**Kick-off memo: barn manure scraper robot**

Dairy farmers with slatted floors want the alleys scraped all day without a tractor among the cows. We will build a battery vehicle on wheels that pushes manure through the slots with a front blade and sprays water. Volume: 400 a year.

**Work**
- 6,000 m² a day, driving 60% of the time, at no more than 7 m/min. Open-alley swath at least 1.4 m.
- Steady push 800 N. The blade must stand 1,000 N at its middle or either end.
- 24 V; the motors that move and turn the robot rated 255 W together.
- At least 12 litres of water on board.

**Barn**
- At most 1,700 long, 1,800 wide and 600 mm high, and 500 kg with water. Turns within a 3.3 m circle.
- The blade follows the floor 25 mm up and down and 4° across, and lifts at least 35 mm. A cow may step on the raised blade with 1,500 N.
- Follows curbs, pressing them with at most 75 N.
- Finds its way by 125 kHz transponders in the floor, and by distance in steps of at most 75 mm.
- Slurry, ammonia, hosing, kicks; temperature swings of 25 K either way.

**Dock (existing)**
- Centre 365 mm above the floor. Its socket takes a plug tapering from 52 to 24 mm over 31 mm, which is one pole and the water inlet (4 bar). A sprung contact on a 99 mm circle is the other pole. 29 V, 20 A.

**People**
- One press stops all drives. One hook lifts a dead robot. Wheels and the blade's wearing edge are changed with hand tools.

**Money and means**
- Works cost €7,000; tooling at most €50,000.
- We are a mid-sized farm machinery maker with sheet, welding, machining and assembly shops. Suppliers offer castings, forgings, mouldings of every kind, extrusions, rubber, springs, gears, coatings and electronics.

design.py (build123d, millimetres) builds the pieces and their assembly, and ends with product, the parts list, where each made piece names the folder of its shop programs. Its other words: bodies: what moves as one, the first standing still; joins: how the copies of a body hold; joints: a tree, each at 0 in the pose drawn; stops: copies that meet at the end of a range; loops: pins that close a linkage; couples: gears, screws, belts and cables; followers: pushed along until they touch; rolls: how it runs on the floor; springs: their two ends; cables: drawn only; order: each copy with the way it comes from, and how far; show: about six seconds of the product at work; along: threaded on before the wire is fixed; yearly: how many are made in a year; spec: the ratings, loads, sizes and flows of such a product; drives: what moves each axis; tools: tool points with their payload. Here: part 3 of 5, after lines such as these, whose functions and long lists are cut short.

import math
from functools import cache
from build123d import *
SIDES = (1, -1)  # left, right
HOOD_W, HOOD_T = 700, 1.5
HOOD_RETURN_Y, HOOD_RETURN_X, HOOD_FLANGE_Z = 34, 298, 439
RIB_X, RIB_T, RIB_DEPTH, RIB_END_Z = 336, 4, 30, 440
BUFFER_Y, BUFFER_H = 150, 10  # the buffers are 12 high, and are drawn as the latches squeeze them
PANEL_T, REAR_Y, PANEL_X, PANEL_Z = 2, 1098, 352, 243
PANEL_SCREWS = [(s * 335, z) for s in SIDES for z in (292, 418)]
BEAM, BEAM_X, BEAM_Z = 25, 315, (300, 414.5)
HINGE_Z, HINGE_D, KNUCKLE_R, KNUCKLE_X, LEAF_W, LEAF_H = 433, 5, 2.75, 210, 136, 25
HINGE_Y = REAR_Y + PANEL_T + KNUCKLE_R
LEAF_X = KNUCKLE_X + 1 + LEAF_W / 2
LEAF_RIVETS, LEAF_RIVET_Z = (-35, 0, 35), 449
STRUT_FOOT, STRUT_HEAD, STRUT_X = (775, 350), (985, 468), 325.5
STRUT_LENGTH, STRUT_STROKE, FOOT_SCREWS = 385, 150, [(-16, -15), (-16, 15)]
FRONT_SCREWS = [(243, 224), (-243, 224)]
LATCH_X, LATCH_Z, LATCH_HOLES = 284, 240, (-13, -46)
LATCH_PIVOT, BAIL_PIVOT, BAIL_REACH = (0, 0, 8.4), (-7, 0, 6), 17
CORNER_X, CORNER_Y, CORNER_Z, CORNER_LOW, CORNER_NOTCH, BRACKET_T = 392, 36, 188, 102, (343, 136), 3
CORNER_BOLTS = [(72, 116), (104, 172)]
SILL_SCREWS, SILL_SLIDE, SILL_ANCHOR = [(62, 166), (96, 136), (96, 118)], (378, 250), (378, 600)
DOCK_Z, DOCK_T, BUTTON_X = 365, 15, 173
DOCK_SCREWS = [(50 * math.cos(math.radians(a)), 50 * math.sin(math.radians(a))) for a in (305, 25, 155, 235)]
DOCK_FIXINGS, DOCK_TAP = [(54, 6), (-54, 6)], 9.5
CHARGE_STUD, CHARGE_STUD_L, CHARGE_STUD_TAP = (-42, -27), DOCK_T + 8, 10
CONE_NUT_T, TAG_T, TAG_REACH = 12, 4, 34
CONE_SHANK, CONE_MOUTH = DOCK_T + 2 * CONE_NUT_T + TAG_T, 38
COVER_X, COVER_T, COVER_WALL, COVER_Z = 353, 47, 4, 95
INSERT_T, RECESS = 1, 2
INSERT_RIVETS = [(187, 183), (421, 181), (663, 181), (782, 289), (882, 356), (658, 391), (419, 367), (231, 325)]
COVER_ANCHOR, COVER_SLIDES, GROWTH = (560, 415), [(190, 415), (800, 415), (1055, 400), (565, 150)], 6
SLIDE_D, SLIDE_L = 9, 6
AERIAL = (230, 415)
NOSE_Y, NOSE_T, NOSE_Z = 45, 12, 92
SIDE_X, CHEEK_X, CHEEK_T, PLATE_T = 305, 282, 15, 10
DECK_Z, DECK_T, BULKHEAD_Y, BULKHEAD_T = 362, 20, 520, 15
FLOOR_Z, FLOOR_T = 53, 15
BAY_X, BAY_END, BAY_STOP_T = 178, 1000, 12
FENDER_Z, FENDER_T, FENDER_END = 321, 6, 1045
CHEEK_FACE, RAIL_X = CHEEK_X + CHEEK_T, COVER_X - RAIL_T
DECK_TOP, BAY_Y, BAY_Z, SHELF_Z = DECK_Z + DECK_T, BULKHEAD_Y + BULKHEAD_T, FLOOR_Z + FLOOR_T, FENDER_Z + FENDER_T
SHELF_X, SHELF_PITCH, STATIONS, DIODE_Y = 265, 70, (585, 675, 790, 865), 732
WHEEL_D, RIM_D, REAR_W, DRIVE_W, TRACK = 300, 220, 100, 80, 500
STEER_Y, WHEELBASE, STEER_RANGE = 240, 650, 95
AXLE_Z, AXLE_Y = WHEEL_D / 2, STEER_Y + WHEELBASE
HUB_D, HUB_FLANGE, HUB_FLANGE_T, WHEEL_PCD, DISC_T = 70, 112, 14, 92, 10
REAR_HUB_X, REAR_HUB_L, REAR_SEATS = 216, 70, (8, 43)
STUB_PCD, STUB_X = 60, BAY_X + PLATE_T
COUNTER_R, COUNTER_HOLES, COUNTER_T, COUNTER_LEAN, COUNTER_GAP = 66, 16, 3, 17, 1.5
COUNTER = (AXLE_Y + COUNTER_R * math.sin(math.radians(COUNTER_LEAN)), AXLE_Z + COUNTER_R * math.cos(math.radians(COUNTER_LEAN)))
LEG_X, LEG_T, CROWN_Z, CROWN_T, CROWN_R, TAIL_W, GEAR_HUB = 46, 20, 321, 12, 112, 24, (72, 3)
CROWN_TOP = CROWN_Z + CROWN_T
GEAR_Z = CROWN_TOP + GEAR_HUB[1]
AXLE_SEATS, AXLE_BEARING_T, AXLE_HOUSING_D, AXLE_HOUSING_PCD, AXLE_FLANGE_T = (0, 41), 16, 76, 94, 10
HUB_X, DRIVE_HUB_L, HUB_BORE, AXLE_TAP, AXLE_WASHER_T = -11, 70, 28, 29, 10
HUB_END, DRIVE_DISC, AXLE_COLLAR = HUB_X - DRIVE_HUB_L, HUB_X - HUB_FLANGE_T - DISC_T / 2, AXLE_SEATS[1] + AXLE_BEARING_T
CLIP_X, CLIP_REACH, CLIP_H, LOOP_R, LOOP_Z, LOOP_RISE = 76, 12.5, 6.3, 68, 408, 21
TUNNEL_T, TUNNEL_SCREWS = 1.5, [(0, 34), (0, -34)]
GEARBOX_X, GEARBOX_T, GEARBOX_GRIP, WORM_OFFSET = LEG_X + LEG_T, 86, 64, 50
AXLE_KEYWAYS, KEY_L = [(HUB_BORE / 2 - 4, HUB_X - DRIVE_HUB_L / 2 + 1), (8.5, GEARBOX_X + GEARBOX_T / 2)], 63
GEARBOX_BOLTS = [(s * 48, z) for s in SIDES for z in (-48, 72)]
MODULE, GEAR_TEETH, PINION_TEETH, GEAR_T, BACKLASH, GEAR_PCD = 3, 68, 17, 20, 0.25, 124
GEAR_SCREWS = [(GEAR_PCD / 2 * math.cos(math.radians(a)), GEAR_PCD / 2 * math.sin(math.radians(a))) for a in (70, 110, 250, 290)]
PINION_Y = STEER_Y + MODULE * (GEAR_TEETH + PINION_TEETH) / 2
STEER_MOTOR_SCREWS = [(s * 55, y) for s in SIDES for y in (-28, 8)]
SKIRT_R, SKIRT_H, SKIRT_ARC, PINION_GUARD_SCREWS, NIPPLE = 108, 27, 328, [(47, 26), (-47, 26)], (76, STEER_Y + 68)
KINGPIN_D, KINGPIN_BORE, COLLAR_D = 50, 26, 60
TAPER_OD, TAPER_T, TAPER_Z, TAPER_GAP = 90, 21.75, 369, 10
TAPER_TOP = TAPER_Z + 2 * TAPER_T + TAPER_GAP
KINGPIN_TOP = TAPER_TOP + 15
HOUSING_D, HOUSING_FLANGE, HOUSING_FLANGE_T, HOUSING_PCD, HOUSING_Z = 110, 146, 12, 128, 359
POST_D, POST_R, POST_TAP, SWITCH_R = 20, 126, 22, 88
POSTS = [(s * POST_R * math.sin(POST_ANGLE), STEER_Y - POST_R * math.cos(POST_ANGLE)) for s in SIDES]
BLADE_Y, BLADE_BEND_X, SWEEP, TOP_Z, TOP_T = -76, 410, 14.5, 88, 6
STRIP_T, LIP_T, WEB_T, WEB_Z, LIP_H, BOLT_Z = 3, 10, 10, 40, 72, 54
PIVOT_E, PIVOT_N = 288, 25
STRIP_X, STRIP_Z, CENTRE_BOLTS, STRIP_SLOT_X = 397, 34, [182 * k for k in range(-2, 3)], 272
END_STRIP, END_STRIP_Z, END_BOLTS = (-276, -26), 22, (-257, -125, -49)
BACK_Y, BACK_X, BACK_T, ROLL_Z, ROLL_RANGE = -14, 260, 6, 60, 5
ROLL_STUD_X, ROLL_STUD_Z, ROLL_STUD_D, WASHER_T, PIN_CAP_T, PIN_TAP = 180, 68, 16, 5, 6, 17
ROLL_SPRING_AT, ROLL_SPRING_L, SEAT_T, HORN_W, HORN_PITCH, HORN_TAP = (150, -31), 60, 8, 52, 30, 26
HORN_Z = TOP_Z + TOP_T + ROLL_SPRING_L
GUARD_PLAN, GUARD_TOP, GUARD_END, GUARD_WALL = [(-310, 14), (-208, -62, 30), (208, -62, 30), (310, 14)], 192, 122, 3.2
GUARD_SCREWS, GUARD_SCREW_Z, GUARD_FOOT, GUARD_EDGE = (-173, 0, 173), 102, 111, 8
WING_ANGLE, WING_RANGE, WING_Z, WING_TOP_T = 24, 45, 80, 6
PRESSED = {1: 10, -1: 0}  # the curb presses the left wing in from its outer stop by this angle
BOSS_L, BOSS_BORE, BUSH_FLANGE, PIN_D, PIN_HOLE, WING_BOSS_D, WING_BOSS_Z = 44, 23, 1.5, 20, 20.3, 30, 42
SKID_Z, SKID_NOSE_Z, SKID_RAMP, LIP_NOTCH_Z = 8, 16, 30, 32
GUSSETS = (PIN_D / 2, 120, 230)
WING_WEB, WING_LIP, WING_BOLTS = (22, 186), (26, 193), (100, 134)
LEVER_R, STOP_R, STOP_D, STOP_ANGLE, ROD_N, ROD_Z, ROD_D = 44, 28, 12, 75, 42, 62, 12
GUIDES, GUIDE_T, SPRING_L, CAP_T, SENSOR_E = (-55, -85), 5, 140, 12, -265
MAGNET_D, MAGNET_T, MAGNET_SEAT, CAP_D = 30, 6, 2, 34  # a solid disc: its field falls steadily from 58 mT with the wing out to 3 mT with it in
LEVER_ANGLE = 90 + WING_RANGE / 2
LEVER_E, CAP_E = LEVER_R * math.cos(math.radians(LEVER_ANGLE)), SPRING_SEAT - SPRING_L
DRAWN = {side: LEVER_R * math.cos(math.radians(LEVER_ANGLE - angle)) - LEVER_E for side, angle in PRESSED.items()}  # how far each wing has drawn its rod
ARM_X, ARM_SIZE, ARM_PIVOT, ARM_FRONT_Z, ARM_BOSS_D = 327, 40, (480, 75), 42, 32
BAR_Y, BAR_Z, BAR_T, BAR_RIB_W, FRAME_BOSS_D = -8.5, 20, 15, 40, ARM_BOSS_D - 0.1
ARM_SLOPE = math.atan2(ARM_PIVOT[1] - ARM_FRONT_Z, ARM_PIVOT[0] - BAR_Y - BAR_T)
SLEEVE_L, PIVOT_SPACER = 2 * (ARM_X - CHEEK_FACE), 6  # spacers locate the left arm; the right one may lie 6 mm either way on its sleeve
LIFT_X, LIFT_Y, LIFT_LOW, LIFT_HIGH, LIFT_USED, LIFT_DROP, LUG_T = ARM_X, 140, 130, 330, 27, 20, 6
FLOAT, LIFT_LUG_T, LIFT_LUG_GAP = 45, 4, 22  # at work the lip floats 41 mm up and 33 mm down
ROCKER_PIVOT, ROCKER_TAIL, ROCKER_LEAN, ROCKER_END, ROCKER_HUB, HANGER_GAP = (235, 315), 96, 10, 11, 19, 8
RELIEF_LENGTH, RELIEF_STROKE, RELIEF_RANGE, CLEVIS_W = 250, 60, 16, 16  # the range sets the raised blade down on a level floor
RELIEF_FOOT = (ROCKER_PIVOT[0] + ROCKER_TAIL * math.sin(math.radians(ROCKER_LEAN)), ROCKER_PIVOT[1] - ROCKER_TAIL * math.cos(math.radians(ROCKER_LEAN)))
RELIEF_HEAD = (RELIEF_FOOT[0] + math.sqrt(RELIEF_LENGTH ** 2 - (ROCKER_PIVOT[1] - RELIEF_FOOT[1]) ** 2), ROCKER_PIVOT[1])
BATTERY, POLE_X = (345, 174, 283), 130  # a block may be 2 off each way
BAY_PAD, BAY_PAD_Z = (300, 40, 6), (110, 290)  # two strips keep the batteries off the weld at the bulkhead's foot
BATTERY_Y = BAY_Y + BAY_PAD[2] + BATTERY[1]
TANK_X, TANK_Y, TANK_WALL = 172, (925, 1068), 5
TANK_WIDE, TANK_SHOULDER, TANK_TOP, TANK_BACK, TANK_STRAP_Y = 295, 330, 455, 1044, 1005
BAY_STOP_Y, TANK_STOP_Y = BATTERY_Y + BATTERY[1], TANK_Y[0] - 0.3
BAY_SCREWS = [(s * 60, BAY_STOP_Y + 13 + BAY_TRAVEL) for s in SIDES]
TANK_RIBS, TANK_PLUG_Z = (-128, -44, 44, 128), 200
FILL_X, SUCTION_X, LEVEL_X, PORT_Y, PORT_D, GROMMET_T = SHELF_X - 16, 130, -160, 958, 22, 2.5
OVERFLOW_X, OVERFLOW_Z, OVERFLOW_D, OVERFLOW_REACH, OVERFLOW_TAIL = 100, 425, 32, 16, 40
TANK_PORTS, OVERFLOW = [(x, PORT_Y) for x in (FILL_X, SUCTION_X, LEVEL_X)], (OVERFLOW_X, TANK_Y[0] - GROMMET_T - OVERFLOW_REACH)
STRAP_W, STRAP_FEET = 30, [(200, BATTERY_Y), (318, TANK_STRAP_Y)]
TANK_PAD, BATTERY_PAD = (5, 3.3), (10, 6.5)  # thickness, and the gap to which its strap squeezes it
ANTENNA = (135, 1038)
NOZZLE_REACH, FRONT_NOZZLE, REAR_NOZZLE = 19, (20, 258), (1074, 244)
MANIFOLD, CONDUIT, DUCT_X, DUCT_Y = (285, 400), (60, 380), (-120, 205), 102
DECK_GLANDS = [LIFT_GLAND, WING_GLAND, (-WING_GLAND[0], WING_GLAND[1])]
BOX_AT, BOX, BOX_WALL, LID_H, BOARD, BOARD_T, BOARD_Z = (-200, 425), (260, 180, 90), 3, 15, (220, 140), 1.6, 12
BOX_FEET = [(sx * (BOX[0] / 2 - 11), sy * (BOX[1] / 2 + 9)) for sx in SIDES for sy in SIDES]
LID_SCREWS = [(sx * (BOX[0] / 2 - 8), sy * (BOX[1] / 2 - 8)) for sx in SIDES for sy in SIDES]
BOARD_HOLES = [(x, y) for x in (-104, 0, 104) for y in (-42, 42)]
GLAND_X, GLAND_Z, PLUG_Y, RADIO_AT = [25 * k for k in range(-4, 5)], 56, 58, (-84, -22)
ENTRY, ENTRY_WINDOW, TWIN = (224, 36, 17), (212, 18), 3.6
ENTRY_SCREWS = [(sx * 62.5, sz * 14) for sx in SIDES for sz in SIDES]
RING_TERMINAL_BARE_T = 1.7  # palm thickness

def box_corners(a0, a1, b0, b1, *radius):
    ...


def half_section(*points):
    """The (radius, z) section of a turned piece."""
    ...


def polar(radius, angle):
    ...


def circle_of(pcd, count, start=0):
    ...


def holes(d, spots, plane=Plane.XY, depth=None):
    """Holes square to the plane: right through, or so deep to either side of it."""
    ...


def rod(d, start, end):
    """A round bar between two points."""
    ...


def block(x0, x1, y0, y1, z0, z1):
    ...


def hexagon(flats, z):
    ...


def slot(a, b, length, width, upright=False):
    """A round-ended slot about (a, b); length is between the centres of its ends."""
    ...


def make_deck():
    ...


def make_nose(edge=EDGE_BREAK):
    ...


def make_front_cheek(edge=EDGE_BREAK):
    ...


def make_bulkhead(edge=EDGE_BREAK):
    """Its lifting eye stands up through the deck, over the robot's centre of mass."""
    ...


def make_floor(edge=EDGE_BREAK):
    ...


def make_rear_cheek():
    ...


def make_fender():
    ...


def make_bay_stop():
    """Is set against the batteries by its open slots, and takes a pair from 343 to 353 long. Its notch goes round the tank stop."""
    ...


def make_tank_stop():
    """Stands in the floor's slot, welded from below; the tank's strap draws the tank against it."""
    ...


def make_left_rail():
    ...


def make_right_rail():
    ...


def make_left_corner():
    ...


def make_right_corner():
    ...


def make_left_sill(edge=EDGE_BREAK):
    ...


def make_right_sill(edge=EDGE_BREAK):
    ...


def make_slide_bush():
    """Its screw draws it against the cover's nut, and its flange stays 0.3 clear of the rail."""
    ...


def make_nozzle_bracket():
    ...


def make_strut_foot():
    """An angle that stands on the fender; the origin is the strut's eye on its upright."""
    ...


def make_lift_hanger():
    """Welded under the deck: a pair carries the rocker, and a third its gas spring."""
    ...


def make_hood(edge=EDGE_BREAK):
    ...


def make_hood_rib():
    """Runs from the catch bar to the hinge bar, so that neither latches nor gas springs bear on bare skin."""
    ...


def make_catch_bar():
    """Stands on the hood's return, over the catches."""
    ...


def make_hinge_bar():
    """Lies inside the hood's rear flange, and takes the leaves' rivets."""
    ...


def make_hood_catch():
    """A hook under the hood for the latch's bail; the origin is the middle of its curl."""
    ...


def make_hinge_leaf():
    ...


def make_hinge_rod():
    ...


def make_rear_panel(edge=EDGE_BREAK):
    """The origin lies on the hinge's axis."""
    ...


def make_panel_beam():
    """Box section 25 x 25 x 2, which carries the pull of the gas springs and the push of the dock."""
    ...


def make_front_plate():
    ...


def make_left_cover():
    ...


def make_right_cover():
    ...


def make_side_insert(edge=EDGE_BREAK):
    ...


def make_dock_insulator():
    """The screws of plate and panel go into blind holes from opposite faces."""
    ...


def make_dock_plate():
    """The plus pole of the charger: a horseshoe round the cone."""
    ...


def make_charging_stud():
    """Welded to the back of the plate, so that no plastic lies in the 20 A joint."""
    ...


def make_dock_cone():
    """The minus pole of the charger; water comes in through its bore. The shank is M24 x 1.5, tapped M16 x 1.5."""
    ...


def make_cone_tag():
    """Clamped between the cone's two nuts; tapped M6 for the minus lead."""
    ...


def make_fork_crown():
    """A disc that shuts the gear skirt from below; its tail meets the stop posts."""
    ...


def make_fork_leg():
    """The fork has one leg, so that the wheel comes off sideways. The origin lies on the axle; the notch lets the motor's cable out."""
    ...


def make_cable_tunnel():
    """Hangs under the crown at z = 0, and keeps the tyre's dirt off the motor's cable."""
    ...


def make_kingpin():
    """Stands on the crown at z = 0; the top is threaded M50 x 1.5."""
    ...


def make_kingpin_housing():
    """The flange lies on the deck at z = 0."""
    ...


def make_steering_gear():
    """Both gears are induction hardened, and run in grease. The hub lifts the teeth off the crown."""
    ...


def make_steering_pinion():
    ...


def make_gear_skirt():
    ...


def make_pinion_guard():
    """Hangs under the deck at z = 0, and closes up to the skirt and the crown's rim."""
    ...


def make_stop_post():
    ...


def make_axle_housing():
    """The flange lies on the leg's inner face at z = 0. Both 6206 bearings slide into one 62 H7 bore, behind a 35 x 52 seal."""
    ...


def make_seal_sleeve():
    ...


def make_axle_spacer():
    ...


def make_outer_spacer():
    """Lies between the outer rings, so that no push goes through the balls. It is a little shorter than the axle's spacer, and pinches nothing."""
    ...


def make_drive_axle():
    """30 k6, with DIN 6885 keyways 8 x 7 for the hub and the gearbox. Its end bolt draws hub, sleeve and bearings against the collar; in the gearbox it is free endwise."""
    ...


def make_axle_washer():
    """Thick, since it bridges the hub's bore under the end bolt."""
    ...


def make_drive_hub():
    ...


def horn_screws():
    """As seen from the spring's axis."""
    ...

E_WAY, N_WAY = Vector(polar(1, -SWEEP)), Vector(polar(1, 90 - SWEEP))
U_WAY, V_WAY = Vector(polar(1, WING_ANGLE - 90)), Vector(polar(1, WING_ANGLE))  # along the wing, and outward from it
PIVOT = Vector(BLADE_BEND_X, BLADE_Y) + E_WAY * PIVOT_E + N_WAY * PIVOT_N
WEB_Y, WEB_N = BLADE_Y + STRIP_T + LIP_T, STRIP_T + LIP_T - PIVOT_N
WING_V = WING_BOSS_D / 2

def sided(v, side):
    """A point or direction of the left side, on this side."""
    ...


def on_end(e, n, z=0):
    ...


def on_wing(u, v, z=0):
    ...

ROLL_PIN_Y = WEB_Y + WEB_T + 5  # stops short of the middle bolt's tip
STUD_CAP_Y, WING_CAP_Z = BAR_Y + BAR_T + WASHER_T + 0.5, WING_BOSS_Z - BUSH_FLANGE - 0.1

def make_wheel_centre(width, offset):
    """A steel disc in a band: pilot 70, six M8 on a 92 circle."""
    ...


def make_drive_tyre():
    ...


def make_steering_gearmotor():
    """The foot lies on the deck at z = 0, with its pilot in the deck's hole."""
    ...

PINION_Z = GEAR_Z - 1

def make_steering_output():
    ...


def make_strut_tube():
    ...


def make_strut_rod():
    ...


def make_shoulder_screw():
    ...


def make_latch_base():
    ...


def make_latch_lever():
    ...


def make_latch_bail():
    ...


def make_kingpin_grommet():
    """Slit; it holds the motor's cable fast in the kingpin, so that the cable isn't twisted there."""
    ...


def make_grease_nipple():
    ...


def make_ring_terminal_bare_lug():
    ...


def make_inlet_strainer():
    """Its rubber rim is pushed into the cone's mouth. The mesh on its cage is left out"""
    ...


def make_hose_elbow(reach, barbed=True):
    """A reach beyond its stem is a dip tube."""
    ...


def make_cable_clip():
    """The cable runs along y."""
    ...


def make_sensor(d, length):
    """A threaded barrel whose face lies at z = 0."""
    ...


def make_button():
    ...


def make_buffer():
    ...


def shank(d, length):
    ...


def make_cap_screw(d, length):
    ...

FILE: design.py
@cache
def make_button_screw(d, length):
    head, high = {3: 5.7, 4: 7.6, 5: 9.5, 6: 10.5}[d] / 2, 0.55 * d
    with BuildPart() as screw:
        revolve(half_section(*shank(d, length), (head, 0), (head, 0.3 * high), (0.55 * head, high, 0.4 * d), (0, high)), Axis.Z)
        extrude(hexagon({3: 2, 4: 2.5, 5: 3, 6: 4}[d], 0.2 * d), d, mode=Mode.SUBTRACT)
    return screw.part


@cache
def make_sunk_screw(d, length):
    with BuildPart() as screw:
        revolve(half_section(*shank(d, length)[:3], (d / 2, -0.62 * d), (1.12 * d, 0), (0, 0)), Axis.Z)
        extrude(hexagon(5, -3.5), d, mode=Mode.SUBTRACT)
    return screw.part


@cache
def make_hex_bolt(d, length):
    flats, high = {8: (13, 5.3), 10: (16, 6.4), 12: (18, 7.5)}[d]
    with BuildPart() as bolt:
        extrude(hexagon(flats, 0), high)
        revolve(half_section((0, 0), (flats, 0), (flats, high - flats * 0.3), (flats * 0.48, high), (0, high)), Axis.Z, mode=Mode.INTERSECT)
        revolve(half_section(*shank(d, length), (0, 0)), Axis.Z)
    return bolt.part


@cache
def make_nut(d, flats, high):
    with BuildPart() as nut:
        extrude(hexagon(flats, 0), high)
        holes(d, [(0, 0)])
    return nut.part


def make_lock_nut():
    """M6, with a nylon insert."""
    with BuildPart() as nut:
        extrude(hexagon(10, 0), 5.2)
        revolve(half_section((0, 5.2), (4.7, 5.2), (4, 7), (0, 7)), Axis.Z)
        holes(6, [(0, 0)])
    return nut.part


def make_slotted_nut():
    with BuildPart() as nut:
        revolve(half_section((KINGPIN_D / 2, 0), (30.5, 0), (35, 3), (35, 11), (KINGPIN_D / 2, 11)), Axis.Z)
        add([Rot(0, 0, 90 * k) * block(32.5, 36, -3, 3, 0, 11) for k in range(4)], mode=Mode.SUBTRACT)
    return nut.part


@cache
def make_ring(bore, outside, width):
    with BuildPart() as ring:
        revolve(half_section(*box_corners(bore / 2, outside / 2, 0, width)), Axis.Z)
    return ring.part


@cache
def make_race(bore, outside, width):
    """One ring of a ball bearing."""
    with BuildPart() as ring:
        revolve(half_section(*box_corners(bore / 2, outside / 2, 0, width, 1)), Axis.Z)
    return ring.part


@cache
def make_circlip(groove, lug, thickness):
    r = groove / 2
    with BuildPart() as clip:
        add([rod(groove + 1.1 * lug, (0, 0.14 * lug, 0), (0, 0.14 * lug, thickness)), block(-6, 6, 1 - r - lug, -0.6 * r, 0, thickness)])
        add(block(-2, 2, -groove, 0, 0, thickness), mode=Mode.SUBTRACT)
        holes(groove, [(0, 0)])
    return clip.part


@cache
def make_bore_circlip(groove):
    r = groove / 2
    with BuildPart() as clip:
        add(rod(groove, (0, 0, 0), (0, 0, 2)))
        holes(groove - 7.5, [(0, -1)])
        add(block(-9, 9, 2.5 - r, 7.5 - r, 0, 2))
        add(block(-3.8, 3.8, -groove, 0, 0, 2), mode=Mode.SUBTRACT)
    return clip.part


def make_e_clip():
    with BuildPart() as clip:
        revolve(half_section(*box_corners(3, 6, 0, 0.7)), Axis.Z)
        add(block(0, 6, -2.55, 2.55, 0, 0.7), mode=Mode.SUBTRACT)
    return clip.part


@cache
def make_bush(bore, outside, length, flange, thickness):
    with BuildPart() as bush:
        revolve(half_section((bore / 2 + 0.03, thickness - length), (outside / 2 - 0.4, thickness - length), (outside / 2, thickness - length + 0.8), (outside / 2, 0), (flange / 2, 0), (flange / 2, thickness), (bore / 2 + 0.03, thickness)), Axis.Z)
    return bush.part


@cache
def make_clip_bush():
    """Slit, with a flange on one side of the guide and a barb on the other."""
    with BuildPart() as bush:
        revolve(half_section((6.03, -1), (10, -1), (10, 0), (7, 0), (7, GUIDE_T), (7.4, GUIDE_T), (6.8, GUIDE_T + 1.5), (6.03, GUIDE_T + 1.5)), Axis.Z)
        add(block(0, 11, -1.3, 1.3, -1, GUIDE_T + 2), mode=Mode.SUBTRACT)
    return bush.part


@cache
def make_seal(bore, outside, width):
    """The air side lies at z = 0."""
    a, b = bore / 2, outside / 2
    with BuildPart() as seal:
        revolve(half_section((a, 0), (b, 0), (b, width), (b - 2, width), (b - 2, 2), (a + 3, 2), (a + 3, width - 1), (a, width - 2), (a + 1, 2)), Axis.Z)
    return seal.part


@cache
def make_end_cap(outside, width):
    with BuildPart() as cap:
        revolve(half_section((0, width), (outside / 2, width), (outside / 2, 0), (outside / 2 - 2, 0), (outside / 2 - 2, width - 2), (0, width - 2)), Axis.Z)
    return cap.part


def make_taper_cup():
    """30210: the cup's back lies at z = 0."""
    with BuildPart() as cup:
        revolve(half_section((36.8, 0), (TAPER_OD / 2, 0, 1.5), (TAPER_OD / 2, 17), (41.6, 17)), Axis.Z)
    return cup.part


def make_taper_cone():
    """With its rollers and cage as one ring."""
    with BuildPart() as cone:
        revolve(half_section((KINGPIN_D / 2, 1.75), (30, 1.75), (37.4, 2.3), (41.3, 16.1), (35, 18.5), (35, TAPER_T), (KINGPIN_D / 2, TAPER_T, 1.5)), Axis.Z)
    return cone.part


@cache
def make_key(width, height, length):
    with BuildPart() as key:
        extrude(slot(0, 0, length - width, width), height)
    return key.part


@cache
def make_blind_rivet(grip):
    with BuildPart() as rivet:
        revolve(half_section((0, 0.6), (1.2, 0.6), (1.2, 1.7), (3, 1.4, 2), (4.2, 0.6), (4.2, 0), (2, 0), (2, -grip), (2.9, -grip - 1.6), (2.1, -grip - 4), (0, -grip - 4)), Axis.Z)
    return rivet.part


@cache
def make_rivet_nut(d, hole, length):
    # Its flush head and the collar that setting folds are left out
    with BuildPart() as nut:
        revolve(half_section((d / 2 + 0.2, 0), (hole / 2, 0), (hole / 2, -length), (d / 2, -length), (d / 2, -6), (d / 2 + 0.2, -6)), Axis.Z)
    return nut.part


# Places. In every list the left side's copies come first.
UP, DOWN, AHEAD, ASTERN, OUT, IN = (0, 0, 1), (0, 0, -1), (0, -1, 0), (0, 1, 0), (1, 0, 0), (-1, 0, 0)


def facing(point, way, x_dir=None):
    """The piece's z axis points this way."""
    return Plane(origin=point, x_dir=x_dir, z_dir=way).location


def pair(points, way, x_dir=None):
    """These places of the left side, then their like on the right."""
    return [facing(sided(p, side), sided(way, side), x_dir and sided(x_dir, side)) for side in SIDES for p in points]


def lengthwise(x, y=0, z=0):
    """A plate drawn in (y, z), from this x toward the left."""
    return facing((x, y, z), OUT, ASTERN)


def plates(x, thickness, y=0, z=0):
    return [lengthwise(x, y, z), lengthwise(-x - thickness, y, z)]


def crosswise(y, z=0):
    """A plate drawn in (x, z), from this y forward."""
    return facing((0, y, z), AHEAD, OUT)

def lying(point, way, thickness):
    """A flat piece on both sides; the right one is turned over."""
    return [facing(point, UP, way), facing(sided(Vector(point) + Vector(0, 0, thickness), -1), DOWN, sided(way, -1))]


def standing(point, way, thickness):
    """An upright plate that runs this way, on both sides; the right one is turned round."""
    face = Vector(way).cross(Vector(UP))
    return [facing(point, face, way), facing(sided(Vector(point) + face * thickness, -1), -sided(face, -1), sided(way, -1))]


def on(places, spots, z=0, over=False):
    """These spots of each place, at this height; over turns the piece end for end."""
    return [place * Pos(*spot, z) * Rot(180 * over, 0, 0) for place in places for spot in spots]


def along(places, *heights, over=False):
    return [place * Pos(0, 0, z) * Rot(180 * over, 0, 0) for place in places for z in heights]


def bushes(places, length):
    return [place * end for place in places for end in (Rot(180, 0, 0), Pos(0, 0, length))]


def with_wing(places):
    """Places on both wings, turned with them from their outer stops."""
    turns = [Pos(sided(PIVOT, side)) * Rot(0, 0, -side * PRESSED[side]) * Pos(-sided(PIVOT, side)) for side in SIDES]
    return [turns[2 * k // len(places)] * place for k, place in enumerate(places)]


def with_rod(places):
    return [Pos(sided(E_WAY, side) * DRAWN[side]) * place for side, place in zip(SIDES, places)]


def shelf(side, *stations):
    return [Pos(side * SHELF_X, sum(STATIONS[k] for k in stations) / len(stations), SHELF_Z)]


KINGPIN, PINION = [Pos(0, STEER_Y, 0)], [Pos(0, PINION_Y, 0)]
DRIVE = [lengthwise(0, STEER_Y, AXLE_Z)]
STUBS, HUBS = pair([(STUB_X, AXLE_Y, AXLE_Z)], OUT, ASTERN), pair([(REAR_HUB_X, AXLE_Y, AXLE_Z)], OUT, ASTERN)
COVERS, DOCK, BOX_FLOOR = [lengthwise(COVER_X), lengthwise(-COVER_X)], [crosswise(REAR_Y + PANEL_T, DOCK_Z)], [Pos(*BOX_AT, DECK_TOP)]
LATCHES = [facing((side * LATCH_X, NOSE_Y - PANEL_T, LATCH_Z), AHEAD, UP) for side in SIDES]
STRUT_WAY = Vector(0, STRUT_HEAD[0] - STRUT_FOOT[0], STRUT_HEAD[1] - STRUT_FOOT[1]).normalized()
ARMS = [Pos(side * ARM_X, *ARM_PIVOT) * Rot(math.degrees(ARM_SLOPE), 0, 0) for side in SIDES]
ARM_BOSSES, ROLL_BOSS = pair([(ARM_X - BOSS_L / 2, *ARM_PIVOT)], OUT), [facing((0, BACK_Y + BUSH_FLANGE, ROLL_Z), ASTERN)]
WING_BOSSES, RODS = pair([on_end(0, 0, WING_BOSS_Z)], UP), pair([on_end(0, ROD_N, ROD_Z)], E_WAY, N_WAY)
ACTUATOR, FLOAT_PIN_L = [facing((LIFT_X, LIFT_Y, LIFT_HIGH), DOWN, AHEAD)], LIFT_LUG_GAP + 2 * LIFT_LUG_T
LIFT_PINS = [lengthwise(LIFT_X + 10, LIFT_Y, LIFT_HIGH), lengthwise(LIFT_X + HANGER_GAP / 2 + LUG_T, *ROCKER_PIVOT)]
FLOAT_PIN, RELIEF_PINS = [lengthwise(LIFT_X + FLOAT_PIN_L / 2, LIFT_Y, LIFT_LOW)], [facing((LIFT_X + CLEVIS_W / 2, *eye), OUT, UP) for eye in (RELIEF_FOOT, RELIEF_HEAD)]
RELIEF_WAY = (Vector(0, *RELIEF_HEAD) - Vector(0, *RELIEF_FOOT)).normalized()
ROLL_SPRINGS, HORNS = [[Pos(side * ROLL_SPRING_AT[0], ROLL_SPRING_AT[1], z) for side in SIDES] for z in (TOP_Z + TOP_T, HORN_Z)]
PIN_CAPS = pair([(ROLL_STUD_X, STUD_CAP_Y, ROLL_STUD_Z)], ASTERN) + pair([on_end(0, 0, WING_CAP_Z)], DOWN)
SKIDS = with_wing(pair([on_wing(0, 0, SKID_Z)], UP, U_WAY))
SLIDES = pair([(COVER_X, *spot) for spot in COVER_SLIDES], IN) + pair([(*SILL_SLIDE, COVER_Z)], DOWN)
CORNER_SEATS = pair([(CHEEK_FACE, *spot) for spot in CORNER_BOLTS], OUT, ASTERN)
INSERT_X, REAR_DISC, SENSOR_FACE = COVER_X + COVER_T - RECESS, REAR_HUB_X + HUB_FLANGE_T + DISC_T / 2 - TRACK / 2, CAP_E - CAP_T - MAGNET_T - 4
NOZZLES = pair([(SIDE_X + NOZZLE_REACH, *FRONT_NOZZLE)], AHEAD, OUT) + pair([(RAIL_X - NOZZLE_REACH, *REAR_NOZZLE)], DOWN, IN)
SWITCH, COUNTERS = [Pos(0, STEER_Y - SWITCH_R, GEAR_Z + GEAR_T + 2)], pair([(REAR_HUB_X - COUNTER_T - COUNTER_GAP, *COUNTER)], IN)
BUTTON, RADIO = [facing((BUTTON_X, REAR_Y + PANEL_T, DOCK_Z), ASTERN)], [facing((-RAIL_X, *AERIAL), IN)]
END_SEATS = pair([on_end(e, -PIVOT_N, BOLT_Z) for e in END_BOLTS], -N_WAY, E_WAY)
WING_SEATS = with_wing(pair([on_wing(u, WING_V - LIP_T - STRIP_T, BOLT_Z) for u in WING_BOLTS], -V_WAY, U_WAY))
LEVERS, DRAWN_RODS = with_wing(pair([on_end(*polar(LEVER_R, LEVER_ANGLE), WING_Z)], DOWN)), with_rod(RODS)
CONE = [facing((0, REAR_Y + PANEL_T + DOCK_T, DOCK_Z), ASTERN, OUT)]
TERMINALS = [at * Rot(0, 0, 180) for at in on(DOCK, [CHARGE_STUD], CHARGE_STUD_L - DOCK_T) + on(DOCK, [(-TAG_REACH, 0)], CONE_NUT_T + TAG_T)]
PORTS = [facing((*port, TANK_TOP), UP, way) for port, way in zip(TANK_PORTS, (AHEAD, OUT, OUT))] + [facing((0, TANK_Y[1], TANK_PLUG_Z), ASTERN, UP)]
OVERFLOW_PORT = [facing((OVERFLOW_X, TANK_Y[0], OVERFLOW_Z), AHEAD, DOWN)]
ENTRIES = [facing((BOX_AT[0], BOX_AT[1] + end * BOX[1] / 2, DECK_TOP + GLAND_Z), (0, end, 0), OUT) for end in (-1, 1)]
DIODE = [Pos(-SHELF_X, DIODE_Y, SHELF_Z)]
CLIP, PANEL_SEATS = [facing((CLIP_X, STEER_Y, CROWN_Z), DOWN, ASTERN)], [facing((x, REAR_Y, z), ASTERN) for x, z in PANEL_SCREWS]

AT = {
    "Floor": [Pos(0, 0, FLOOR_Z)],
    "Rear cheek": plates(BAY_X, PLATE_T),
    "Bulkhead": [crosswise(BAY_Y)],
    "Tank stop": [crosswise(TANK_STOP_Y, BAY_Z)],
    "Bay stop": [Pos(0, 0, BAY_Z)],
    "Bay screw": on([Pos()], BAY_SCREWS, BAY_Z + BAY_STOP_T),
    "Front cheek": plates(CHEEK_X, CHEEK_T),
    "Nose": [crosswise(NOSE_Y + NOSE_T)],
    "Deck": [Pos(0, 0, DECK_Z)],
    "Fender": lying((0, 0, FENDER_Z), OUT, FENDER_T),
    "Left rail": [lengthwise(RAIL_X)],
    "Right rail": [lengthwise(-RAIL_X)],
    "Nozzle bracket": on(NOZZLES, [(-NOZZLE_REACH, 0)]),
    "Lift hanger": [lengthwise(LIFT_X + x, *eye) for x, eye in ((-HANGER_GAP / 2 - LUG_T, ROCKER_PIVOT), (HANGER_GAP / 2, ROCKER_PIVOT), (-LUG_T / 2, RELIEF_HEAD))],
    "Gear skirt": [Pos(0, STEER_Y, DECK_Z - SKIRT_H) * Rot(0, 0, 270 - SKIRT_ARC / 2)],
    "Left corner": [Pos()],
    "Right corner": [Pos()],
    "Corner spacer": CORNER_SEATS,
    "Corner screw": along(CORNER_SEATS, -CHEEK_T, over=True),
    "Corner locknut": along(CORNER_SEATS, SIDE_X + BRACKET_T - CHEEK_FACE),
    "Left sill": [Pos()],
    "Right sill": [Pos()],
    "Corner nut": pair([(CORNER_X - BRACKET_T, *spot) for spot in SILL_SCREWS], OUT),
    "Sill screw": pair([(CORNER_X, *spot) for spot in SILL_SCREWS], OUT),
    "Sill fixing": pair([(*SILL_ANCHOR, COVER_Z - BRACKET_T)], DOWN),
    "Left cover": COVERS[:1],
    "Right cover": COVERS[1:],
    "Cover nut": pair([(COVER_X, *spot) for spot in (COVER_ANCHOR, *COVER_SLIDES)], IN),
    "Sill nut": pair([(*spot, COVER_Z) for spot in (SILL_SLIDE, SILL_ANCHOR)], DOWN),
    "Cover screw": pair([(RAIL_X, *COVER_ANCHOR)], IN),
    "Slide bush": SLIDES,
    "Slide screw": along(SLIDES, SLIDE_L),
    "Side insert": plates(INSERT_X, INSERT_T),
    "Insert rivet": pair([(INSERT_X + INSERT_T, *spot) for spot in INSERT_RIVETS], OUT),
    "Front plate": [crosswise(NOSE_Y)],
    "Front screw": on([crosswise(NOSE_Y)], FRONT_SCREWS, PANEL_T),
    "Latch base": LATCHES,
    "Latch lever": LATCHES,
    "Latch bail": LATCHES,
    "Latch screw": on(LATCHES, [(x, 0) for x in LATCH_HOLES], 1.2),
    "Rear panel": [Pos(0, HINGE_Y, HINGE_Z)],
    "Panel beam": [Pos(0, REAR_Y - BEAM / 2, z) for z in BEAM_Z],
    "Panel nut": PANEL_SEATS,
    "Panel screw": along(PANEL_SEATS, PANEL_T),
    "Dock insulator": along(DOCK, -DOCK_T),
    "Insulator screw": on(DOCK, DOCK_FIXINGS, PANEL_T),
    "Dock plate": along(DOCK, -DOCK_T - PANEL_T),
    "Dock screw": on(DOCK, DOCK_SCREWS, -DOCK_T - PANEL_T, True),
    "Charging stud": on(DOCK, [CHARGE_STUD], -DOCK_T),
    "Dock cone": CONE,
    "Inlet strainer": along(CONE, CONE_MOUTH),
    "Cone nut": along(DOCK, 0, CONE_NUT_T + TAG_T),
    "Cone tag": along(DOCK, CONE_NUT_T),
    "Terminal": TERMINALS,
    "Terminal washer": along(TERMINALS, RING_TERMINAL_BARE_T),
    "Terminal screw": along(TERMINALS, RING_TERMINAL_BARE_T + 1.6),
    "Hose elbow": along(CONE, -CONE_SHANK, over=True),
    "Button": BUTTON,
    "Button nut": along(BUTTON, -PANEL_T, over=True),
    "Hood": [Pos()],
    "Hood rib": plates(RIB_X, RIB_T),
    "Catch bar": [crosswise(HOOD_RETURN_Y)],
    "Hinge bar": [crosswise(REAR_Y - HOOD_T)],
    "Hood catch": [lengthwise(side * LATCH_X, NOSE_Y - PANEL_T - BAIL_PIVOT[2], LATCH_Z + BAIL_REACH + 3) for side in SIDES],
    "Hinge leaf": [Pos(side * LEAF_X, HINGE_Y, HINGE_Z) for side in SIDES],
    "Leaf rivet": pair([(LEAF_X + x, REAR_Y + PANEL_T, LEAF_RIVET_Z) for x in LEAF_RIVETS], ASTERN),
    "Hinge rod": [lengthwise(0, HINGE_Y, HINGE_Z)],
    "Hinge ring": pair([(LEAF_X + LEAF_W / 2 + 0.3, HINGE_Y, HINGE_Z)], OUT),
    "Hood buffer": pair([(RIB_X + RIB_T / 2, BUFFER_Y, DECK_TOP)], UP),
    "Strut tube": [facing((side * STRUT_X, *STRUT_HEAD), OUT, -STRUT_WAY) for side in SIDES],
    "Strut rod": [facing((side * STRUT_X, *STRUT_FOOT), OUT, -STRUT_WAY) for side in SIDES],
    "Strut head screw": pair([(RIB_X, *STRUT_HEAD)], IN),
    "Strut nut": pair([(RIB_X + RIB_T, *STRUT_HEAD)], OUT),
    "Strut foot screw": pair([(RIB_X, *STRUT_FOOT)], IN),
    "Strut spacer": pair([(RIB_X, *STRUT_HEAD), (RIB_X, *STRUT_FOOT)], IN),
    "Strut foot": pair([(RIB_X, *STRUT_FOOT)], UP, OUT),
    "Foot screw": pair([(RIB_X + x, STRUT_FOOT[0] + y, FENDER_Z) for x, y in FOOT_SCREWS], DOWN),
    # Steering
    "Kingpin housing": along(KINGPIN, DECK_TOP),
    "Housing screw": on(KINGPIN, circle_of(HOUSING_PCD, 6), DECK_TOP + HOUSING_FLANGE_T),
    "Kingpin cup": along(KINGPIN, TAPER_Z + TAPER_T, over=True) + along(KINGPIN, TAPER_TOP - TAPER_T),
    "Kingpin cone": along(KINGPIN, TAPER_Z + TAPER_T, over=True) + along(KINGPIN, TAPER_TOP - TAPER_T),
    "Kingpin seal": along(KINGPIN, HOUSING_Z + 1),
    "Kingpin shield": along(KINGPIN, TAPER_TOP),
    "Kingpin nut": along(KINGPIN, TAPER_TOP + 1),
    "Fork crown": along(KINGPIN, CROWN_Z),
    "Fork leg": along(DRIVE, LEG_X),
    "Cable tunnel": along(KINGPIN, CROWN_Z),
    "Tunnel screw": on(KINGPIN, TUNNEL_SCREWS, CROWN_Z - TUNNEL_T, True),
    "Cable clip": CLIP,
    "Clip screw": on(CLIP, [(CLIP_REACH, 0)], 1.8),
    "Kingpin": along(KINGPIN, CROWN_TOP),
    "Kingpin grommet": along(KINGPIN, KINGPIN_TOP),
    "Steering gear": along(KINGPIN, GEAR_Z),
    "Gear screw": on(KINGPIN, GEAR_SCREWS, GEAR_Z + GEAR_T),
    "Stop post": on([Pos()], POSTS, CROWN_Z),
    "Post screw": on([Pos()], POSTS, DECK_TOP),
    "Centre switch": SWITCH,
    "Switch nut": [Pos(0, STEER_Y - SWITCH_R, DECK_TOP)],
    "Grease nipple": [Pos(*NIPPLE, DECK_TOP)],
    "Steering gearmotor": along(PINION, DECK_TOP),
    "Steering motor screw": on(PINION, STEER_MOTOR_SCREWS, DECK_TOP + 10),
    "Steering output": [facing((0, PINION_Y, DECK_TOP), UP, ASTERN)],
    "Steering pinion": [facing((0, PINION_Y, PINION_Z), UP, ASTERN)],
    "Pinion key": [facing((0, PINION_Y + 5.5, GEAR_Z + GEAR_T / 2), ASTERN, UP)],
    "Pinion circlip": along(PINION, PINION_Z, over=True),
    "Pinion guard": along(PINION, DECK_Z),
    "Pinion guard screw": on(PINION, PINION_GUARD_SCREWS, DECK_Z - PANEL_T, True),
    # Drive
    "Drive axle": DRIVE,
    "Drive hub": DRIVE,
    "Axle washer": along(DRIVE, HUB_END, over=True),
    "Axle bolt": along(DRIVE, HUB_END - AXLE_WASHER_T, over=True),
    "Drive wheel centre": DRIVE,
    "Drive tyre": DRIVE,
    "Drive wheel screw": on(DRIVE, circle_of(WHEEL_PCD, 6), DRIVE_DISC - DISC_T / 2, True),
    "Axle key": [facing((x, STEER_Y + floor, AXLE_Z), ASTERN, OUT) for floor, x in AXLE_KEYWAYS],
    "Seal sleeve": along(DRIVE, HUB_X),
    "Axle housing": along(DRIVE, LEG_X),
    "Axle housing screw": on(DRIVE, circle_of(AXLE_HOUSING_PCD, 4), LEG_X - AXLE_FLANGE_T, True),
    "Axle seal": along(DRIVE, HUB_X + 2.5),
    "Axle bearing inner": along(DRIVE, *AXLE_SEATS),
    "Axle bearing outer": along(DRIVE, *AXLE_SEATS),
    "Axle spacer": along(DRIVE, AXLE_SEATS[0] + AXLE_BEARING_T),
    "Outer spacer": along(DRIVE, AXLE_SEATS[0] + AXLE_BEARING_T),
    "Axle circlip": along(DRIVE, AXLE_COLLAR),
    "Drive gearmotor": along(DRIVE, GEARBOX_X),
    "Drive output": along(DRIVE, GEARBOX_X),
    "Gearbox screw": on(DRIVE, GEARBOX_BOLTS, GEARBOX_X + GEARBOX_GRIP),
    # Rear wheels
    "Stub axle": STUBS,
    "Stub screw": on(STUBS, circle_of(STUB_PCD, 6), 10),
    "Rear hub": HUBS,
    "Hub seal": along(HUBS, 0.5),
    "Hub bearing inner": along(HUBS, *REAR_SEATS),
    "Hub bearing outer": along(HUBS, *REAR_SEATS),
    "Bearing spacer": along(HUBS, REAR_SEATS[0] + 15),
    "Stub circlip": along(HUBS, REAR_SEATS[1] + 15),
    "Hub circlip": along(HUBS, REAR_SEATS[1] + 15),
    "Hub cap": along(HUBS, REAR_HUB_L - 7),
    "Counter disc": along(HUBS, -COUNTER_T),
    "Counter screw": on(HUBS, circle_of(WHEEL_PCD, 3, 30), -COUNTER_T, True),
    "Pulse counter": COUNTERS,
    "Counter nut": pair([(STUB_X, *COUNTER)], OUT),
    "Rear wheel centre": along(HUBS, TRACK / 2 - REAR_HUB_X),
    "Rear tyre": along(HUBS, TRACK / 2 - REAR_HUB_X),
    "Rear wheel screw": on(HUBS, circle_of(WHEEL_PCD, 6), HUB_FLANGE_T + DISC_T),
    # Push frame and lift
    "Push arm": ARMS,
    "Grommet": [arm * place for side, arm in zip(SIDES, ARMS) for place in (Pos(0, -CONDUIT[0], ARM_SIZE / 2), facing((side * ARM_SIZE / 2, -CONDUIT[1], 0), (side, 0, 0)))],
    "Cross bar": [crosswise(BAR_Y + BAR_T)],
    "Bar rib": [Pos(0, BAR_Y + BAR_T, BAR_Z)],
    "Frame boss": ARM_BOSSES + ROLL_BOSS,
    "Frame bush": bushes(ARM_BOSSES + ROLL_BOSS, BOSS_L),
    "Pivot sleeve": pair([(CHEEK_FACE, *ARM_PIVOT)], OUT),
    "Pivot spacer": [lengthwise(x, *ARM_PIVOT) for x in (CHEEK_FACE, CHEEK_FACE + SLEEVE_L - PIVOT_SPACER)],
    "Pivot washer": pair([(CHEEK_FACE + SLEEVE_L, *ARM_PIVOT)], OUT),
    "Pivot bolt": pair([(CHEEK_FACE + SLEEVE_L + 2.5, *ARM_PIVOT)], OUT),
    "Lift lug": [lengthwise(LIFT_X + x, LIFT_Y, LIFT_LOW) for x in (LIFT_LUG_GAP / 2, -FLOAT_PIN_L / 2)],
    "Lift rocker": [lengthwise(LIFT_X - LUG_T / 2, *ROCKER_PIVOT)],
    "Lug bush": [lengthwise(LIFT_X - LUG_T / 2, *eye) for eye in ((LIFT_Y, LIFT_HIGH), ROCKER_PIVOT, RELIEF_FOOT)],
    "Relief tube": [facing((LIFT_X, *RELIEF_HEAD), OUT, -RELIEF_WAY)],
    "Relief rod": [facing((LIFT_X, *RELIEF_FOOT), OUT, -RELIEF_WAY)],
    "Lift actuator": ACTUATOR,
    "Lift actuator rod": ACTUATOR,
    "Clevis pin": LIFT_PINS,
    "Float pin": FLOAT_PIN,
    "Relief pin": RELIEF_PINS,
    "Clevis clip": along(LIFT_PINS, -21.1) + along(FLOAT_PIN, -FLOAT_PIN_L - 1.1) + along(RELIEF_PINS, -CLEVIS_W - 1.1),
    # Blade
    "Blade top": [Pos(0, 0, TOP_Z)],
    "Blade web": [Pos()],
    "Blade back": [crosswise(BACK_Y)],
    "Blade gusset": [place for x in GUSSETS for place in plates(x, BACK_T)],
    "Roll pin": [facing((0, ROLL_PIN_Y, ROLL_Z), ASTERN)],
    "Roll stud": pair([(ROLL_STUD_X, BACK_Y - BACK_T, ROLL_STUD_Z)], ASTERN),
    "Slide washer": pair([(ROLL_STUD_X, y, ROLL_STUD_Z) for y in (BACK_Y, STUD_CAP_Y - WASHER_T)], ASTERN),
    "Pin cap": PIN_CAPS,
    "Pin cap screw": along(PIN_CAPS, PIN_CAP_T),
    "Roll spring": ROLL_SPRINGS,
    "Spring seat": ROLL_SPRINGS + along(HORNS, 0, over=True),
    "Seat screw": along(ROLL_SPRINGS, SEAT_T) + along(HORNS, -SEAT_T, over=True),
    "Spring plate": HORNS,
    "Spring plate screw": on(HORNS, horn_screws(), TOP_T),
    "Guard lug": [crosswise(GUARD_PLAN[1][1] + GUARD_WALL + LUG_T)],
    "Guard": [Pos()],
    "Guard screw": on([crosswise(GUARD_PLAN[1][1])], [(x, GUARD_SCREW_Z) for x in GUARD_SCREWS]),
    "Centre lip": [crosswise(WEB_Y)],
    "Centre strip": [crosswise(WEB_Y - LIP_T)],
    "Centre washer": on([crosswise(BLADE_Y)], [(x, BOLT_Z) for x in CENTRE_BOLTS]),
    "Centre bolt": on([crosswise(BLADE_Y)], [(x, BOLT_Z) for x in CENTRE_BOLTS], 2),
    "End lip": standing(on_end(0, WEB_N), E_WAY, LIP_T),
    "End strip": standing(on_end(0, WEB_N - LIP_T), E_WAY, STRIP_T),
    "End washer": END_SEATS,
    "End bolt": along(END_SEATS, 2),
    "Wing pin": pair([on_end(0, 0, TOP_Z + TOP_T)], DOWN),
    "Stop pin": pair([on_end(*polar(STOP_R, STOP_ANGLE), WING_Z)], UP),
    "Rod guide": [place for side in zip(*[standing(on_end(e, ROD_N, ROD_Z), N_WAY, GUIDE_T) for e in GUIDES]) for place in side],
    "Guide bush": along(RODS, *GUIDES),
    "Rod head": with_rod(lying(on_end(LEVER_E, ROD_N, ROD_Z - GUIDE_T / 2), E_WAY, GUIDE_T)),
    "Wing rod": along(DRAWN_RODS, LEVER_E - 13, over=True),
    "Left spring": along(DRAWN_RODS[:1], CAP_E),
    "Right spring": along(DRAWN_RODS[1:], CAP_E),
    "Spring cap": along(DRAWN_RODS, CAP_E - CAP_T),
    "Wing magnet": along(DRAWN_RODS, CAP_E - CAP_T - MAGNET_T),
    "Sensor bracket": standing(on_end(SENSOR_E - BRACKET_T, ROD_N, ROD_Z), N_WAY, BRACKET_T),
    "Wing sensor": along(RODS, SENSOR_FACE, over=True),
    "Sensor nut": along(RODS, SENSOR_E, SENSOR_E - BRACKET_T - 5),
    # Wings
    "Wing boss": WING_BOSSES,
    "Wing bush": bushes(WING_BOSSES, BOSS_L),
    "Wing top": with_wing(lying(on_wing(0, 0, WING_Z), U_WAY, WING_TOP_T)),
    "Wing web": with_wing(standing(on_wing(0, WING_V + WEB_T), U_WAY, WEB_T)),
    "Left wing skid": SKIDS[:1],
    "Right wing skid": SKIDS[1:],
    "Lever sleeve": LEVERS,
    "Lever screw": along(LEVERS, 24),
    "Wing lip": with_wing(standing(on_wing(0, WING_V), U_WAY, LIP_T)),
    "Wing strip": with_wing(standing(on_wing(0, WING_V - LIP_T), U_WAY, STRIP_T)),
    "Wing washer": WING_SEATS,
    "Wing bolt": along(WING_SEATS, 2),
    # Water
    "Tank": [Pos()],
    "Tank strap": [Pos(0, TANK_STRAP_Y, SHELF_Z)],
    "Tank pad": [Pos(0, TANK_STRAP_Y, TANK_TOP + TANK_PAD[1])],
    "Tank grommet": PORTS,
    "Tank elbow": along(PORTS[:1], GROMMET_T),
    "Suction pipe": along(PORTS[1:2], GROMMET_T),
    "Level switch": along(PORTS[2:3], GROMMET_T),
    "Tank plug": along(PORTS[3:], GROMMET_T),
    "Overflow grommet": OVERFLOW_PORT,
    "Overflow elbow": along(OVERFLOW_PORT, GROMMET_T),
    "Pump": shelf(1, 0, 1),
    "Filter": shelf(1, 2),
    "Fill valve": shelf(1, 3),
    "Manifold": [Pos(*MANIFOLD, DECK_TOP)],
    "Manifold screw": on([Pos(*MANIFOLD, DECK_TOP)], [(side * SHELF_PITCH / 2, 0) for side in SIDES], 4),
    "Nozzle": NOZZLES,
    "Nozzle nut": along(NOZZLES, -BRACKET_T, over=True),
    # Electrics
    "Battery": [Pos(0, BATTERY_Y + k * BATTERY[1] / 2, BAY_Z) for k in (-1, 1)],
    "Battery strap": [Pos(0, BATTERY_Y, SHELF_Z)],
    "Battery pad": [Pos(0, BATTERY_Y, BAY_Z + BATTERY[2] + BATTERY_PAD[1])],
    "Bay pad": [crosswise(BAY_Y + BAY_PAD[2], z) for z in BAY_PAD_Z],
    "Strap screw": pair([(*foot, SHELF_Z + BRACKET_T) for foot in STRAP_FEET], UP),
    "Contactor": shelf(-1, 0) + shelf(-1, 3),
    "Isolator": shelf(-1, 1),
    "Fuse holder": shelf(-1, 2),
    "Blocking diode": DIODE,
    "Shelf screw": pair([(SHELF_X + side * SHELF_PITCH / 2, y, SHELF_Z + 4) for side in SIDES for y in STATIONS], UP) + on(DIODE, [(side * SHELF_PITCH / 2, 0) for side in SIDES], 4),
    "Transponder antenna": pair([(*ANTENNA, FLOOR_Z)], DOWN),
    "Radio aerial": RADIO,
    "Aerial nut": along(RADIO, 0, over=True),
    "Control box": BOX_FLOOR,
    "Box screw": on(BOX_FLOOR, BOX_FEET, BOX_WALL),
    "Front grommet frame": ENTRIES[:1],
    "Rear grommet frame": ENTRIES[1:],
    "Entry screw": on(ENTRIES, ENTRY_SCREWS, ENTRY[2]),
    "Entry nut": on(ENTRIES, ENTRY_SCREWS, -BOX_WALL, True),
    "Deck gland": [facing((*spot, DECK_TOP), UP, ASTERN) for spot in DECK_GLANDS],
    "Trunking": [Pos(0, DUCT_Y, DECK_TOP)],
    "Control board": along(BOX_FLOOR, BOARD_Z),
    "Board screw": on(BOX_FLOOR, BOARD_HOLES, BOARD_Z + BOARD_T),
    "Box lid": along(BOX_FLOOR, BOX[2] - LID_H),
    "Lid screw": on(BOX_FLOOR, LID_SCREWS, BOX[2]),
}


if __name__ == "__main__":
    assembly = Compound(children=[
        *[at * make_floor() for at in AT["Floor"]],  # Floor
        *[at * make_rear_cheek() for at in AT["Rear cheek"]],  # Rear cheek
        *[at * make_bulkhead() for at in AT["Bulkhead"]],  # Bulkhead
        *[at * make_tank_stop() for at in AT["Tank stop"]],  # Tank stop
        *[at * make_bay_stop() for at in AT["Bay stop"]],  # Bay stop
        *[at * make_cap_screw(10, 25) for at in AT["Bay screw"]],  # Bay screw
        *[at * make_front_cheek() for at in AT["Front cheek"]],  # Front cheek
        *[at * make_nose() for at in AT["Nose"]],  # Nose
        *[at * make_deck() for at in AT["Deck"]],  # Deck
        *[at * make_fender() for at in AT["Fender"]],  # Fender
        *[at * make_left_rail() for at in AT["Left rail"]],  # Left rail
        *[at * make_right_rail() for at in AT["Right rail"]],  # Right rail
        *[at * make_nozzle_bracket() for at in AT["Nozzle bracket"]],  # Nozzle bracket
        *[at * make_lift_hanger() for at in AT["Lift hanger"]],  # Lift hanger
        *[at * make_gear_skirt() for at in AT["Gear skirt"]],  # Gear skirt
        *[at * make_left_corner() for at in AT["Left corner"]],  # Left corner
        *[at * make_right_corner() for at in AT["Right corner"]],  # Right corner
        *[at * make_ring(6.4, 16, SIDE_X - CHEEK_FACE) for at in AT["Corner spacer"]],  # Corner spacer
        *[at * make_cap_screw(6, 35) for at in AT["Corner screw"]],  # Corner screw
        *[at * make_lock_nut() for at in AT["Corner locknut"]],  # Corner locknut
        *[at * make_left_sill() for at in AT["Left sill"]],  # Left sill
        *[at * make_right_sill() for at in AT["Right sill"]],  # Right sill
        *[at * make_rivet_nut(5, 7, 12) for at in AT["Corner nut"]],  # Corner nut

        *[at * make_button_screw(5, 16) for at in AT["Sill screw"]],  # Sill screw
        *[at * make_button_screw(6, 16) for at in AT["Sill fixing"]],  # Sill fixing
        *[at * make_left_cover() for at in AT["Left cover"]],  # Left cover
        *[at * make_right_cover() for at in AT["Right cover"]],  # Right cover
        *[at * make_rivet_nut(6, 9, 14) for at in AT["Cover nut"]],  # Cover nut
        *[at * make_rivet_nut(6, 9, 14) for at in AT["Sill nut"]],  # Sill nut
        *[at * make_cap_screw(6, 16) for at in AT["Cover screw"]],  # Cover screw
        *[at * make_slide_bush() for at in AT["Slide bush"]],  # Slide bush
        *[at * make_button_screw(6, 20) for at in AT["Slide screw"]],  # Slide screw
        *[at * make_side_insert() for at in AT["Side insert"]],  # Side insert
        *[at * make_blind_rivet(INSERT_T + COVER_WALL) for at in AT["Insert rivet"]],  # Insert rivet
        *[at * make_front_plate() for at in AT["Front plate"]],  # Front plate
        *[at * make_button_screw(6, 10) for at in AT["Front screw"]],  # Front screw
        *[at * make_latch_base() for at in AT["Latch base"]],  # Latch base
        *[at * make_latch_lever() for at in AT["Latch lever"]],  # Latch lever
        *[at * make_latch_bail() for at in AT["Latch bail"]],  # Latch bail
        *[at * make_button_screw(4, 10) for at in AT["Latch screw"]],  # Latch screw
        *[at * make_rear_panel() for at in AT["Rear panel"]],  # Rear panel
        *[at * make_panel_beam() for at in AT["Panel beam"]],  # Panel beam
        *[at * make_rivet_nut(6, 9, 14) for at in AT["Panel nut"]],  # Panel nut
        *[at * make_button_screw(6, 16) for at in AT["Panel screw"]],  # Panel screw
        *[at * make_dock_insulator() for at in AT["Dock insulator"]],  # Dock insulator
        *[at * make_button_screw(5, 10) for at in AT["Insulator screw"]],  # Insulator screw
        *[at * make_dock_plate() for at in AT["Dock plate"]],  # Dock plate
        *[at * make_button_screw(5, 10) for at in AT["Dock screw"]],  # Dock screw
        *[at * make_charging_stud() for at in AT["Charging stud"]],  # Charging stud
        *[at * make_dock_cone() for at in AT["Dock cone"]],  # Dock cone
        *[at * make_inlet_strainer() for at in AT["Inlet strainer"]],  # Inlet strainer
        *[at * make_nut(24, 36, CONE_NUT_T) for at in AT["Cone nut"]],  # Cone nut
        *[at * make_cone_tag() for at in AT["Cone tag"]],  # Cone tag
        *[at * make_ring_terminal_bare_lug() for at in AT["Terminal"]],  # Terminal
        *[at * make_ring(6.1, 9.9, 1.6) for at in AT["Terminal washer"]],  # Terminal washer
        *[at * make_cap_screw(6, 10) for at in AT["Terminal screw"]],  # Terminal screw
        *[at * make_hose_elbow(10, False) for at in AT["Hose elbow"]],  # Hose elbow
        *[at * make_button() for at in AT["Button"]],  # Button
        *[at * make_nut(16, 24, 8) for at in AT["Button nut"]],  # Button nut
        *[at * make_hood() for at in AT["Hood"]],  # Hood
        *[at * make_hood_rib() for at in AT["Hood rib"]],  # Hood rib
        *[at * make_catch_bar() for at in AT["Catch bar"]],  # Catch bar
        *[at * make_hinge_bar() for at in AT["Hinge bar"]],  # Hinge bar
        *[at * make_hood_catch() for at in AT["Hood catch"]],  # Hood catch
        *[at * make_hinge_leaf() for at in AT["Hinge leaf"]],  # Hinge leaf
        *[at * make_blind_rivet(PANEL_T + HOOD_T + RIB_T) for at in AT["Leaf rivet"]],  # Leaf rivet
        *[at * make_hinge_rod() for at in AT["Hinge rod"]],  # Hinge rod
        *[at * make_ring(HINGE_D, 9, 1) for at in AT["Hinge ring"]],  # Hinge ring
        *[at * make_buffer() for at in AT["Hood buffer"]],  # Hood buffer
        *[at * make_strut_tube() for at in AT["Strut tube"]],  # Strut tube
        *[at * make_strut_rod() for at in AT["Strut rod"]],  # Strut rod
        *[at * make_shoulder_screw() for at in AT["Strut head screw"]],  # Strut head screw
        *[at * make_nut(6, 10, 5.2) for at in AT["Strut nut"]],  # Strut nut
        *[at * make_shoulder_screw() for at in AT["Strut foot screw"]],  # Strut foot screw
        *[at * make_ring(8.2, 14, 5) for at in AT["Strut spacer"]],  # Strut spacer
        *[at * make_strut_foot() for at in AT["Strut foot"]],  # Strut foot
        *[at * make_button_screw(6, 12) for at in AT["Foot screw"]],  # Foot screw
        *[at * make_kingpin_housing() for at in AT["Kingpin housing"]],  # Kingpin housing
        *[at * make_cap_screw(8, 25) for at in AT["Housing screw"]],  # Housing screw
        *[at * make_taper_cup() for at in AT["Kingpin cup"]],  # Kingpin cup
        *[at * make_taper_cone() for at in AT["Kingpin cone"]],  # Kingpin cone
        *[at * make_seal(COLLAR_D, TAPER_OD, 8) for at in AT["Kingpin seal"]],  # Kingpin seal
        *[at * make_ring(KINGPIN_D + 0.1, TAPER_OD - 0.6, 1) for at in AT["Kingpin shield"]],  # Kingpin shield
        *[at * make_slotted_nut() for at in AT["Kingpin nut"]],  # Kingpin nut
        *[at * make_fork_crown() for at in AT["Fork crown"]],  # Fork crown
        *[at * make_fork_leg() for at in AT["Fork leg"]],  # Fork leg
        *[at * make_cable_tunnel() for at in AT["Cable tunnel"]],  # Cable tunnel
        *[at * make_button_screw(5, 10) for at in AT["Tunnel screw"]],  # Tunnel screw
        *[at * make_cable_clip() for at in AT["Cable clip"]],  # Cable clip
        *[at * make_cap_screw(5, 10) for at in AT["Clip screw"]],  # Clip screw
        *[at * make_kingpin() for at in AT["Kingpin"]],  # Kingpin
        *[at * make_kingpin_grommet() for at in AT["Kingpin grommet"]],  # Kingpin grommet
        *[at * make_steering_gear() for at in AT["Steering gear"]],  # Steering gear
        *[at * make_sunk_screw(8, 35) for at in AT["Gear screw"]],  # Gear screw
        *[at * make_stop_post() for at in AT["Stop post"]],  # Stop post
        *[at * make_cap_screw(10, 35) for at in AT["Post screw"]],  # Post screw
        *[at * make_sensor(12, 50) for at in AT["Centre switch"]],  # Centre switch
        *[at * make_nut(12, 18, 6) for at in AT["Switch nut"]],  # Switch nut
        *[at * make_grease_nipple() for at in AT["Grease nipple"]],  # Grease nipple
        *[at * make_steering_gearmotor() for at in AT["Steering gearmotor"]],  # Steering gearmotor
        *[at * make_cap_screw(8, 25) for at in AT["Steering motor screw"]],  # Steering motor screw
        *[at * make_steering_output() for at in AT["Steering output"]],  # Steering output
        *[at * make_steering_pinion() for at in AT["Steering pinion"]],  # Steering pinion
        *[at * make_key(6, 6, 20) for at in AT["Pinion key"]],  # Pinion key
        *[at * make_circlip(17, 3.9, 1.2) for at in AT["Pinion circlip"]],  # Pinion circlip
        *[at * make_pinion_guard() for at in AT["Pinion guard"]],  # Pinion guard
        *[at * make_cap_screw(5, 10) for at in AT["Pinion guard screw"]],  # Pinion guard screw
        *[at * make_drive_axle() for at in AT["Drive axle"]],  # Drive axle
        *[at * make_drive_hub() for at in AT["Drive hub"]],  # Drive hub
        *[at * make_axle_washer() for at in AT["Axle washer"]],  # Axle washer
        *[at * make_hex_bolt(12, 35) for at in AT["Axle bolt"]],  # Axle bolt
        *[at * make_wheel_centre(DRIVE_W, DRIVE_DISC) for at in AT["Drive wheel centre"]],  # Drive wheel centre
        *[at * make_drive_tyre() for at in AT["Drive tyre"]],  # Drive tyre
        *[at * make_cap_screw(8, 20) for at in AT["Drive wheel screw"]],  # Drive wheel screw
        *[at * make_key(8, 7, KEY_L) for at in AT["Axle key"]],  # Axle key
        *[at * make_seal_sleeve() for at in AT["Seal sleeve"]],  # Seal sleeve
        *[at * make_axle_housing() for at in AT["Axle housing"]],  # Axle housing
        *[at * make_cap_screw(8, 25) for at in AT["Axle housing screw"]],  # Axle housing screw
        *[at * make_seal(35, 52, 7) for at in AT["Axle seal"]],  # Axle seal
        *[at * make_race(30, 40.3, AXLE_BEARING_T) for at in AT["Axle bearing inner"]],  # Axle bearing inner
        *[at * make_race(40.9, 62, AXLE_BEARING_T) for at in AT["Axle bearing outer"]],  # Axle bearing outer
        *[at * make_axle_spacer() for at in AT["Axle spacer"]],  # Axle spacer
        *[at * make_outer_spacer() for at in AT["Outer spacer"]],  # Outer spacer
        *[at * make_bore_circlip(65) for at in AT["Axle circlip"]],  # Axle circlip
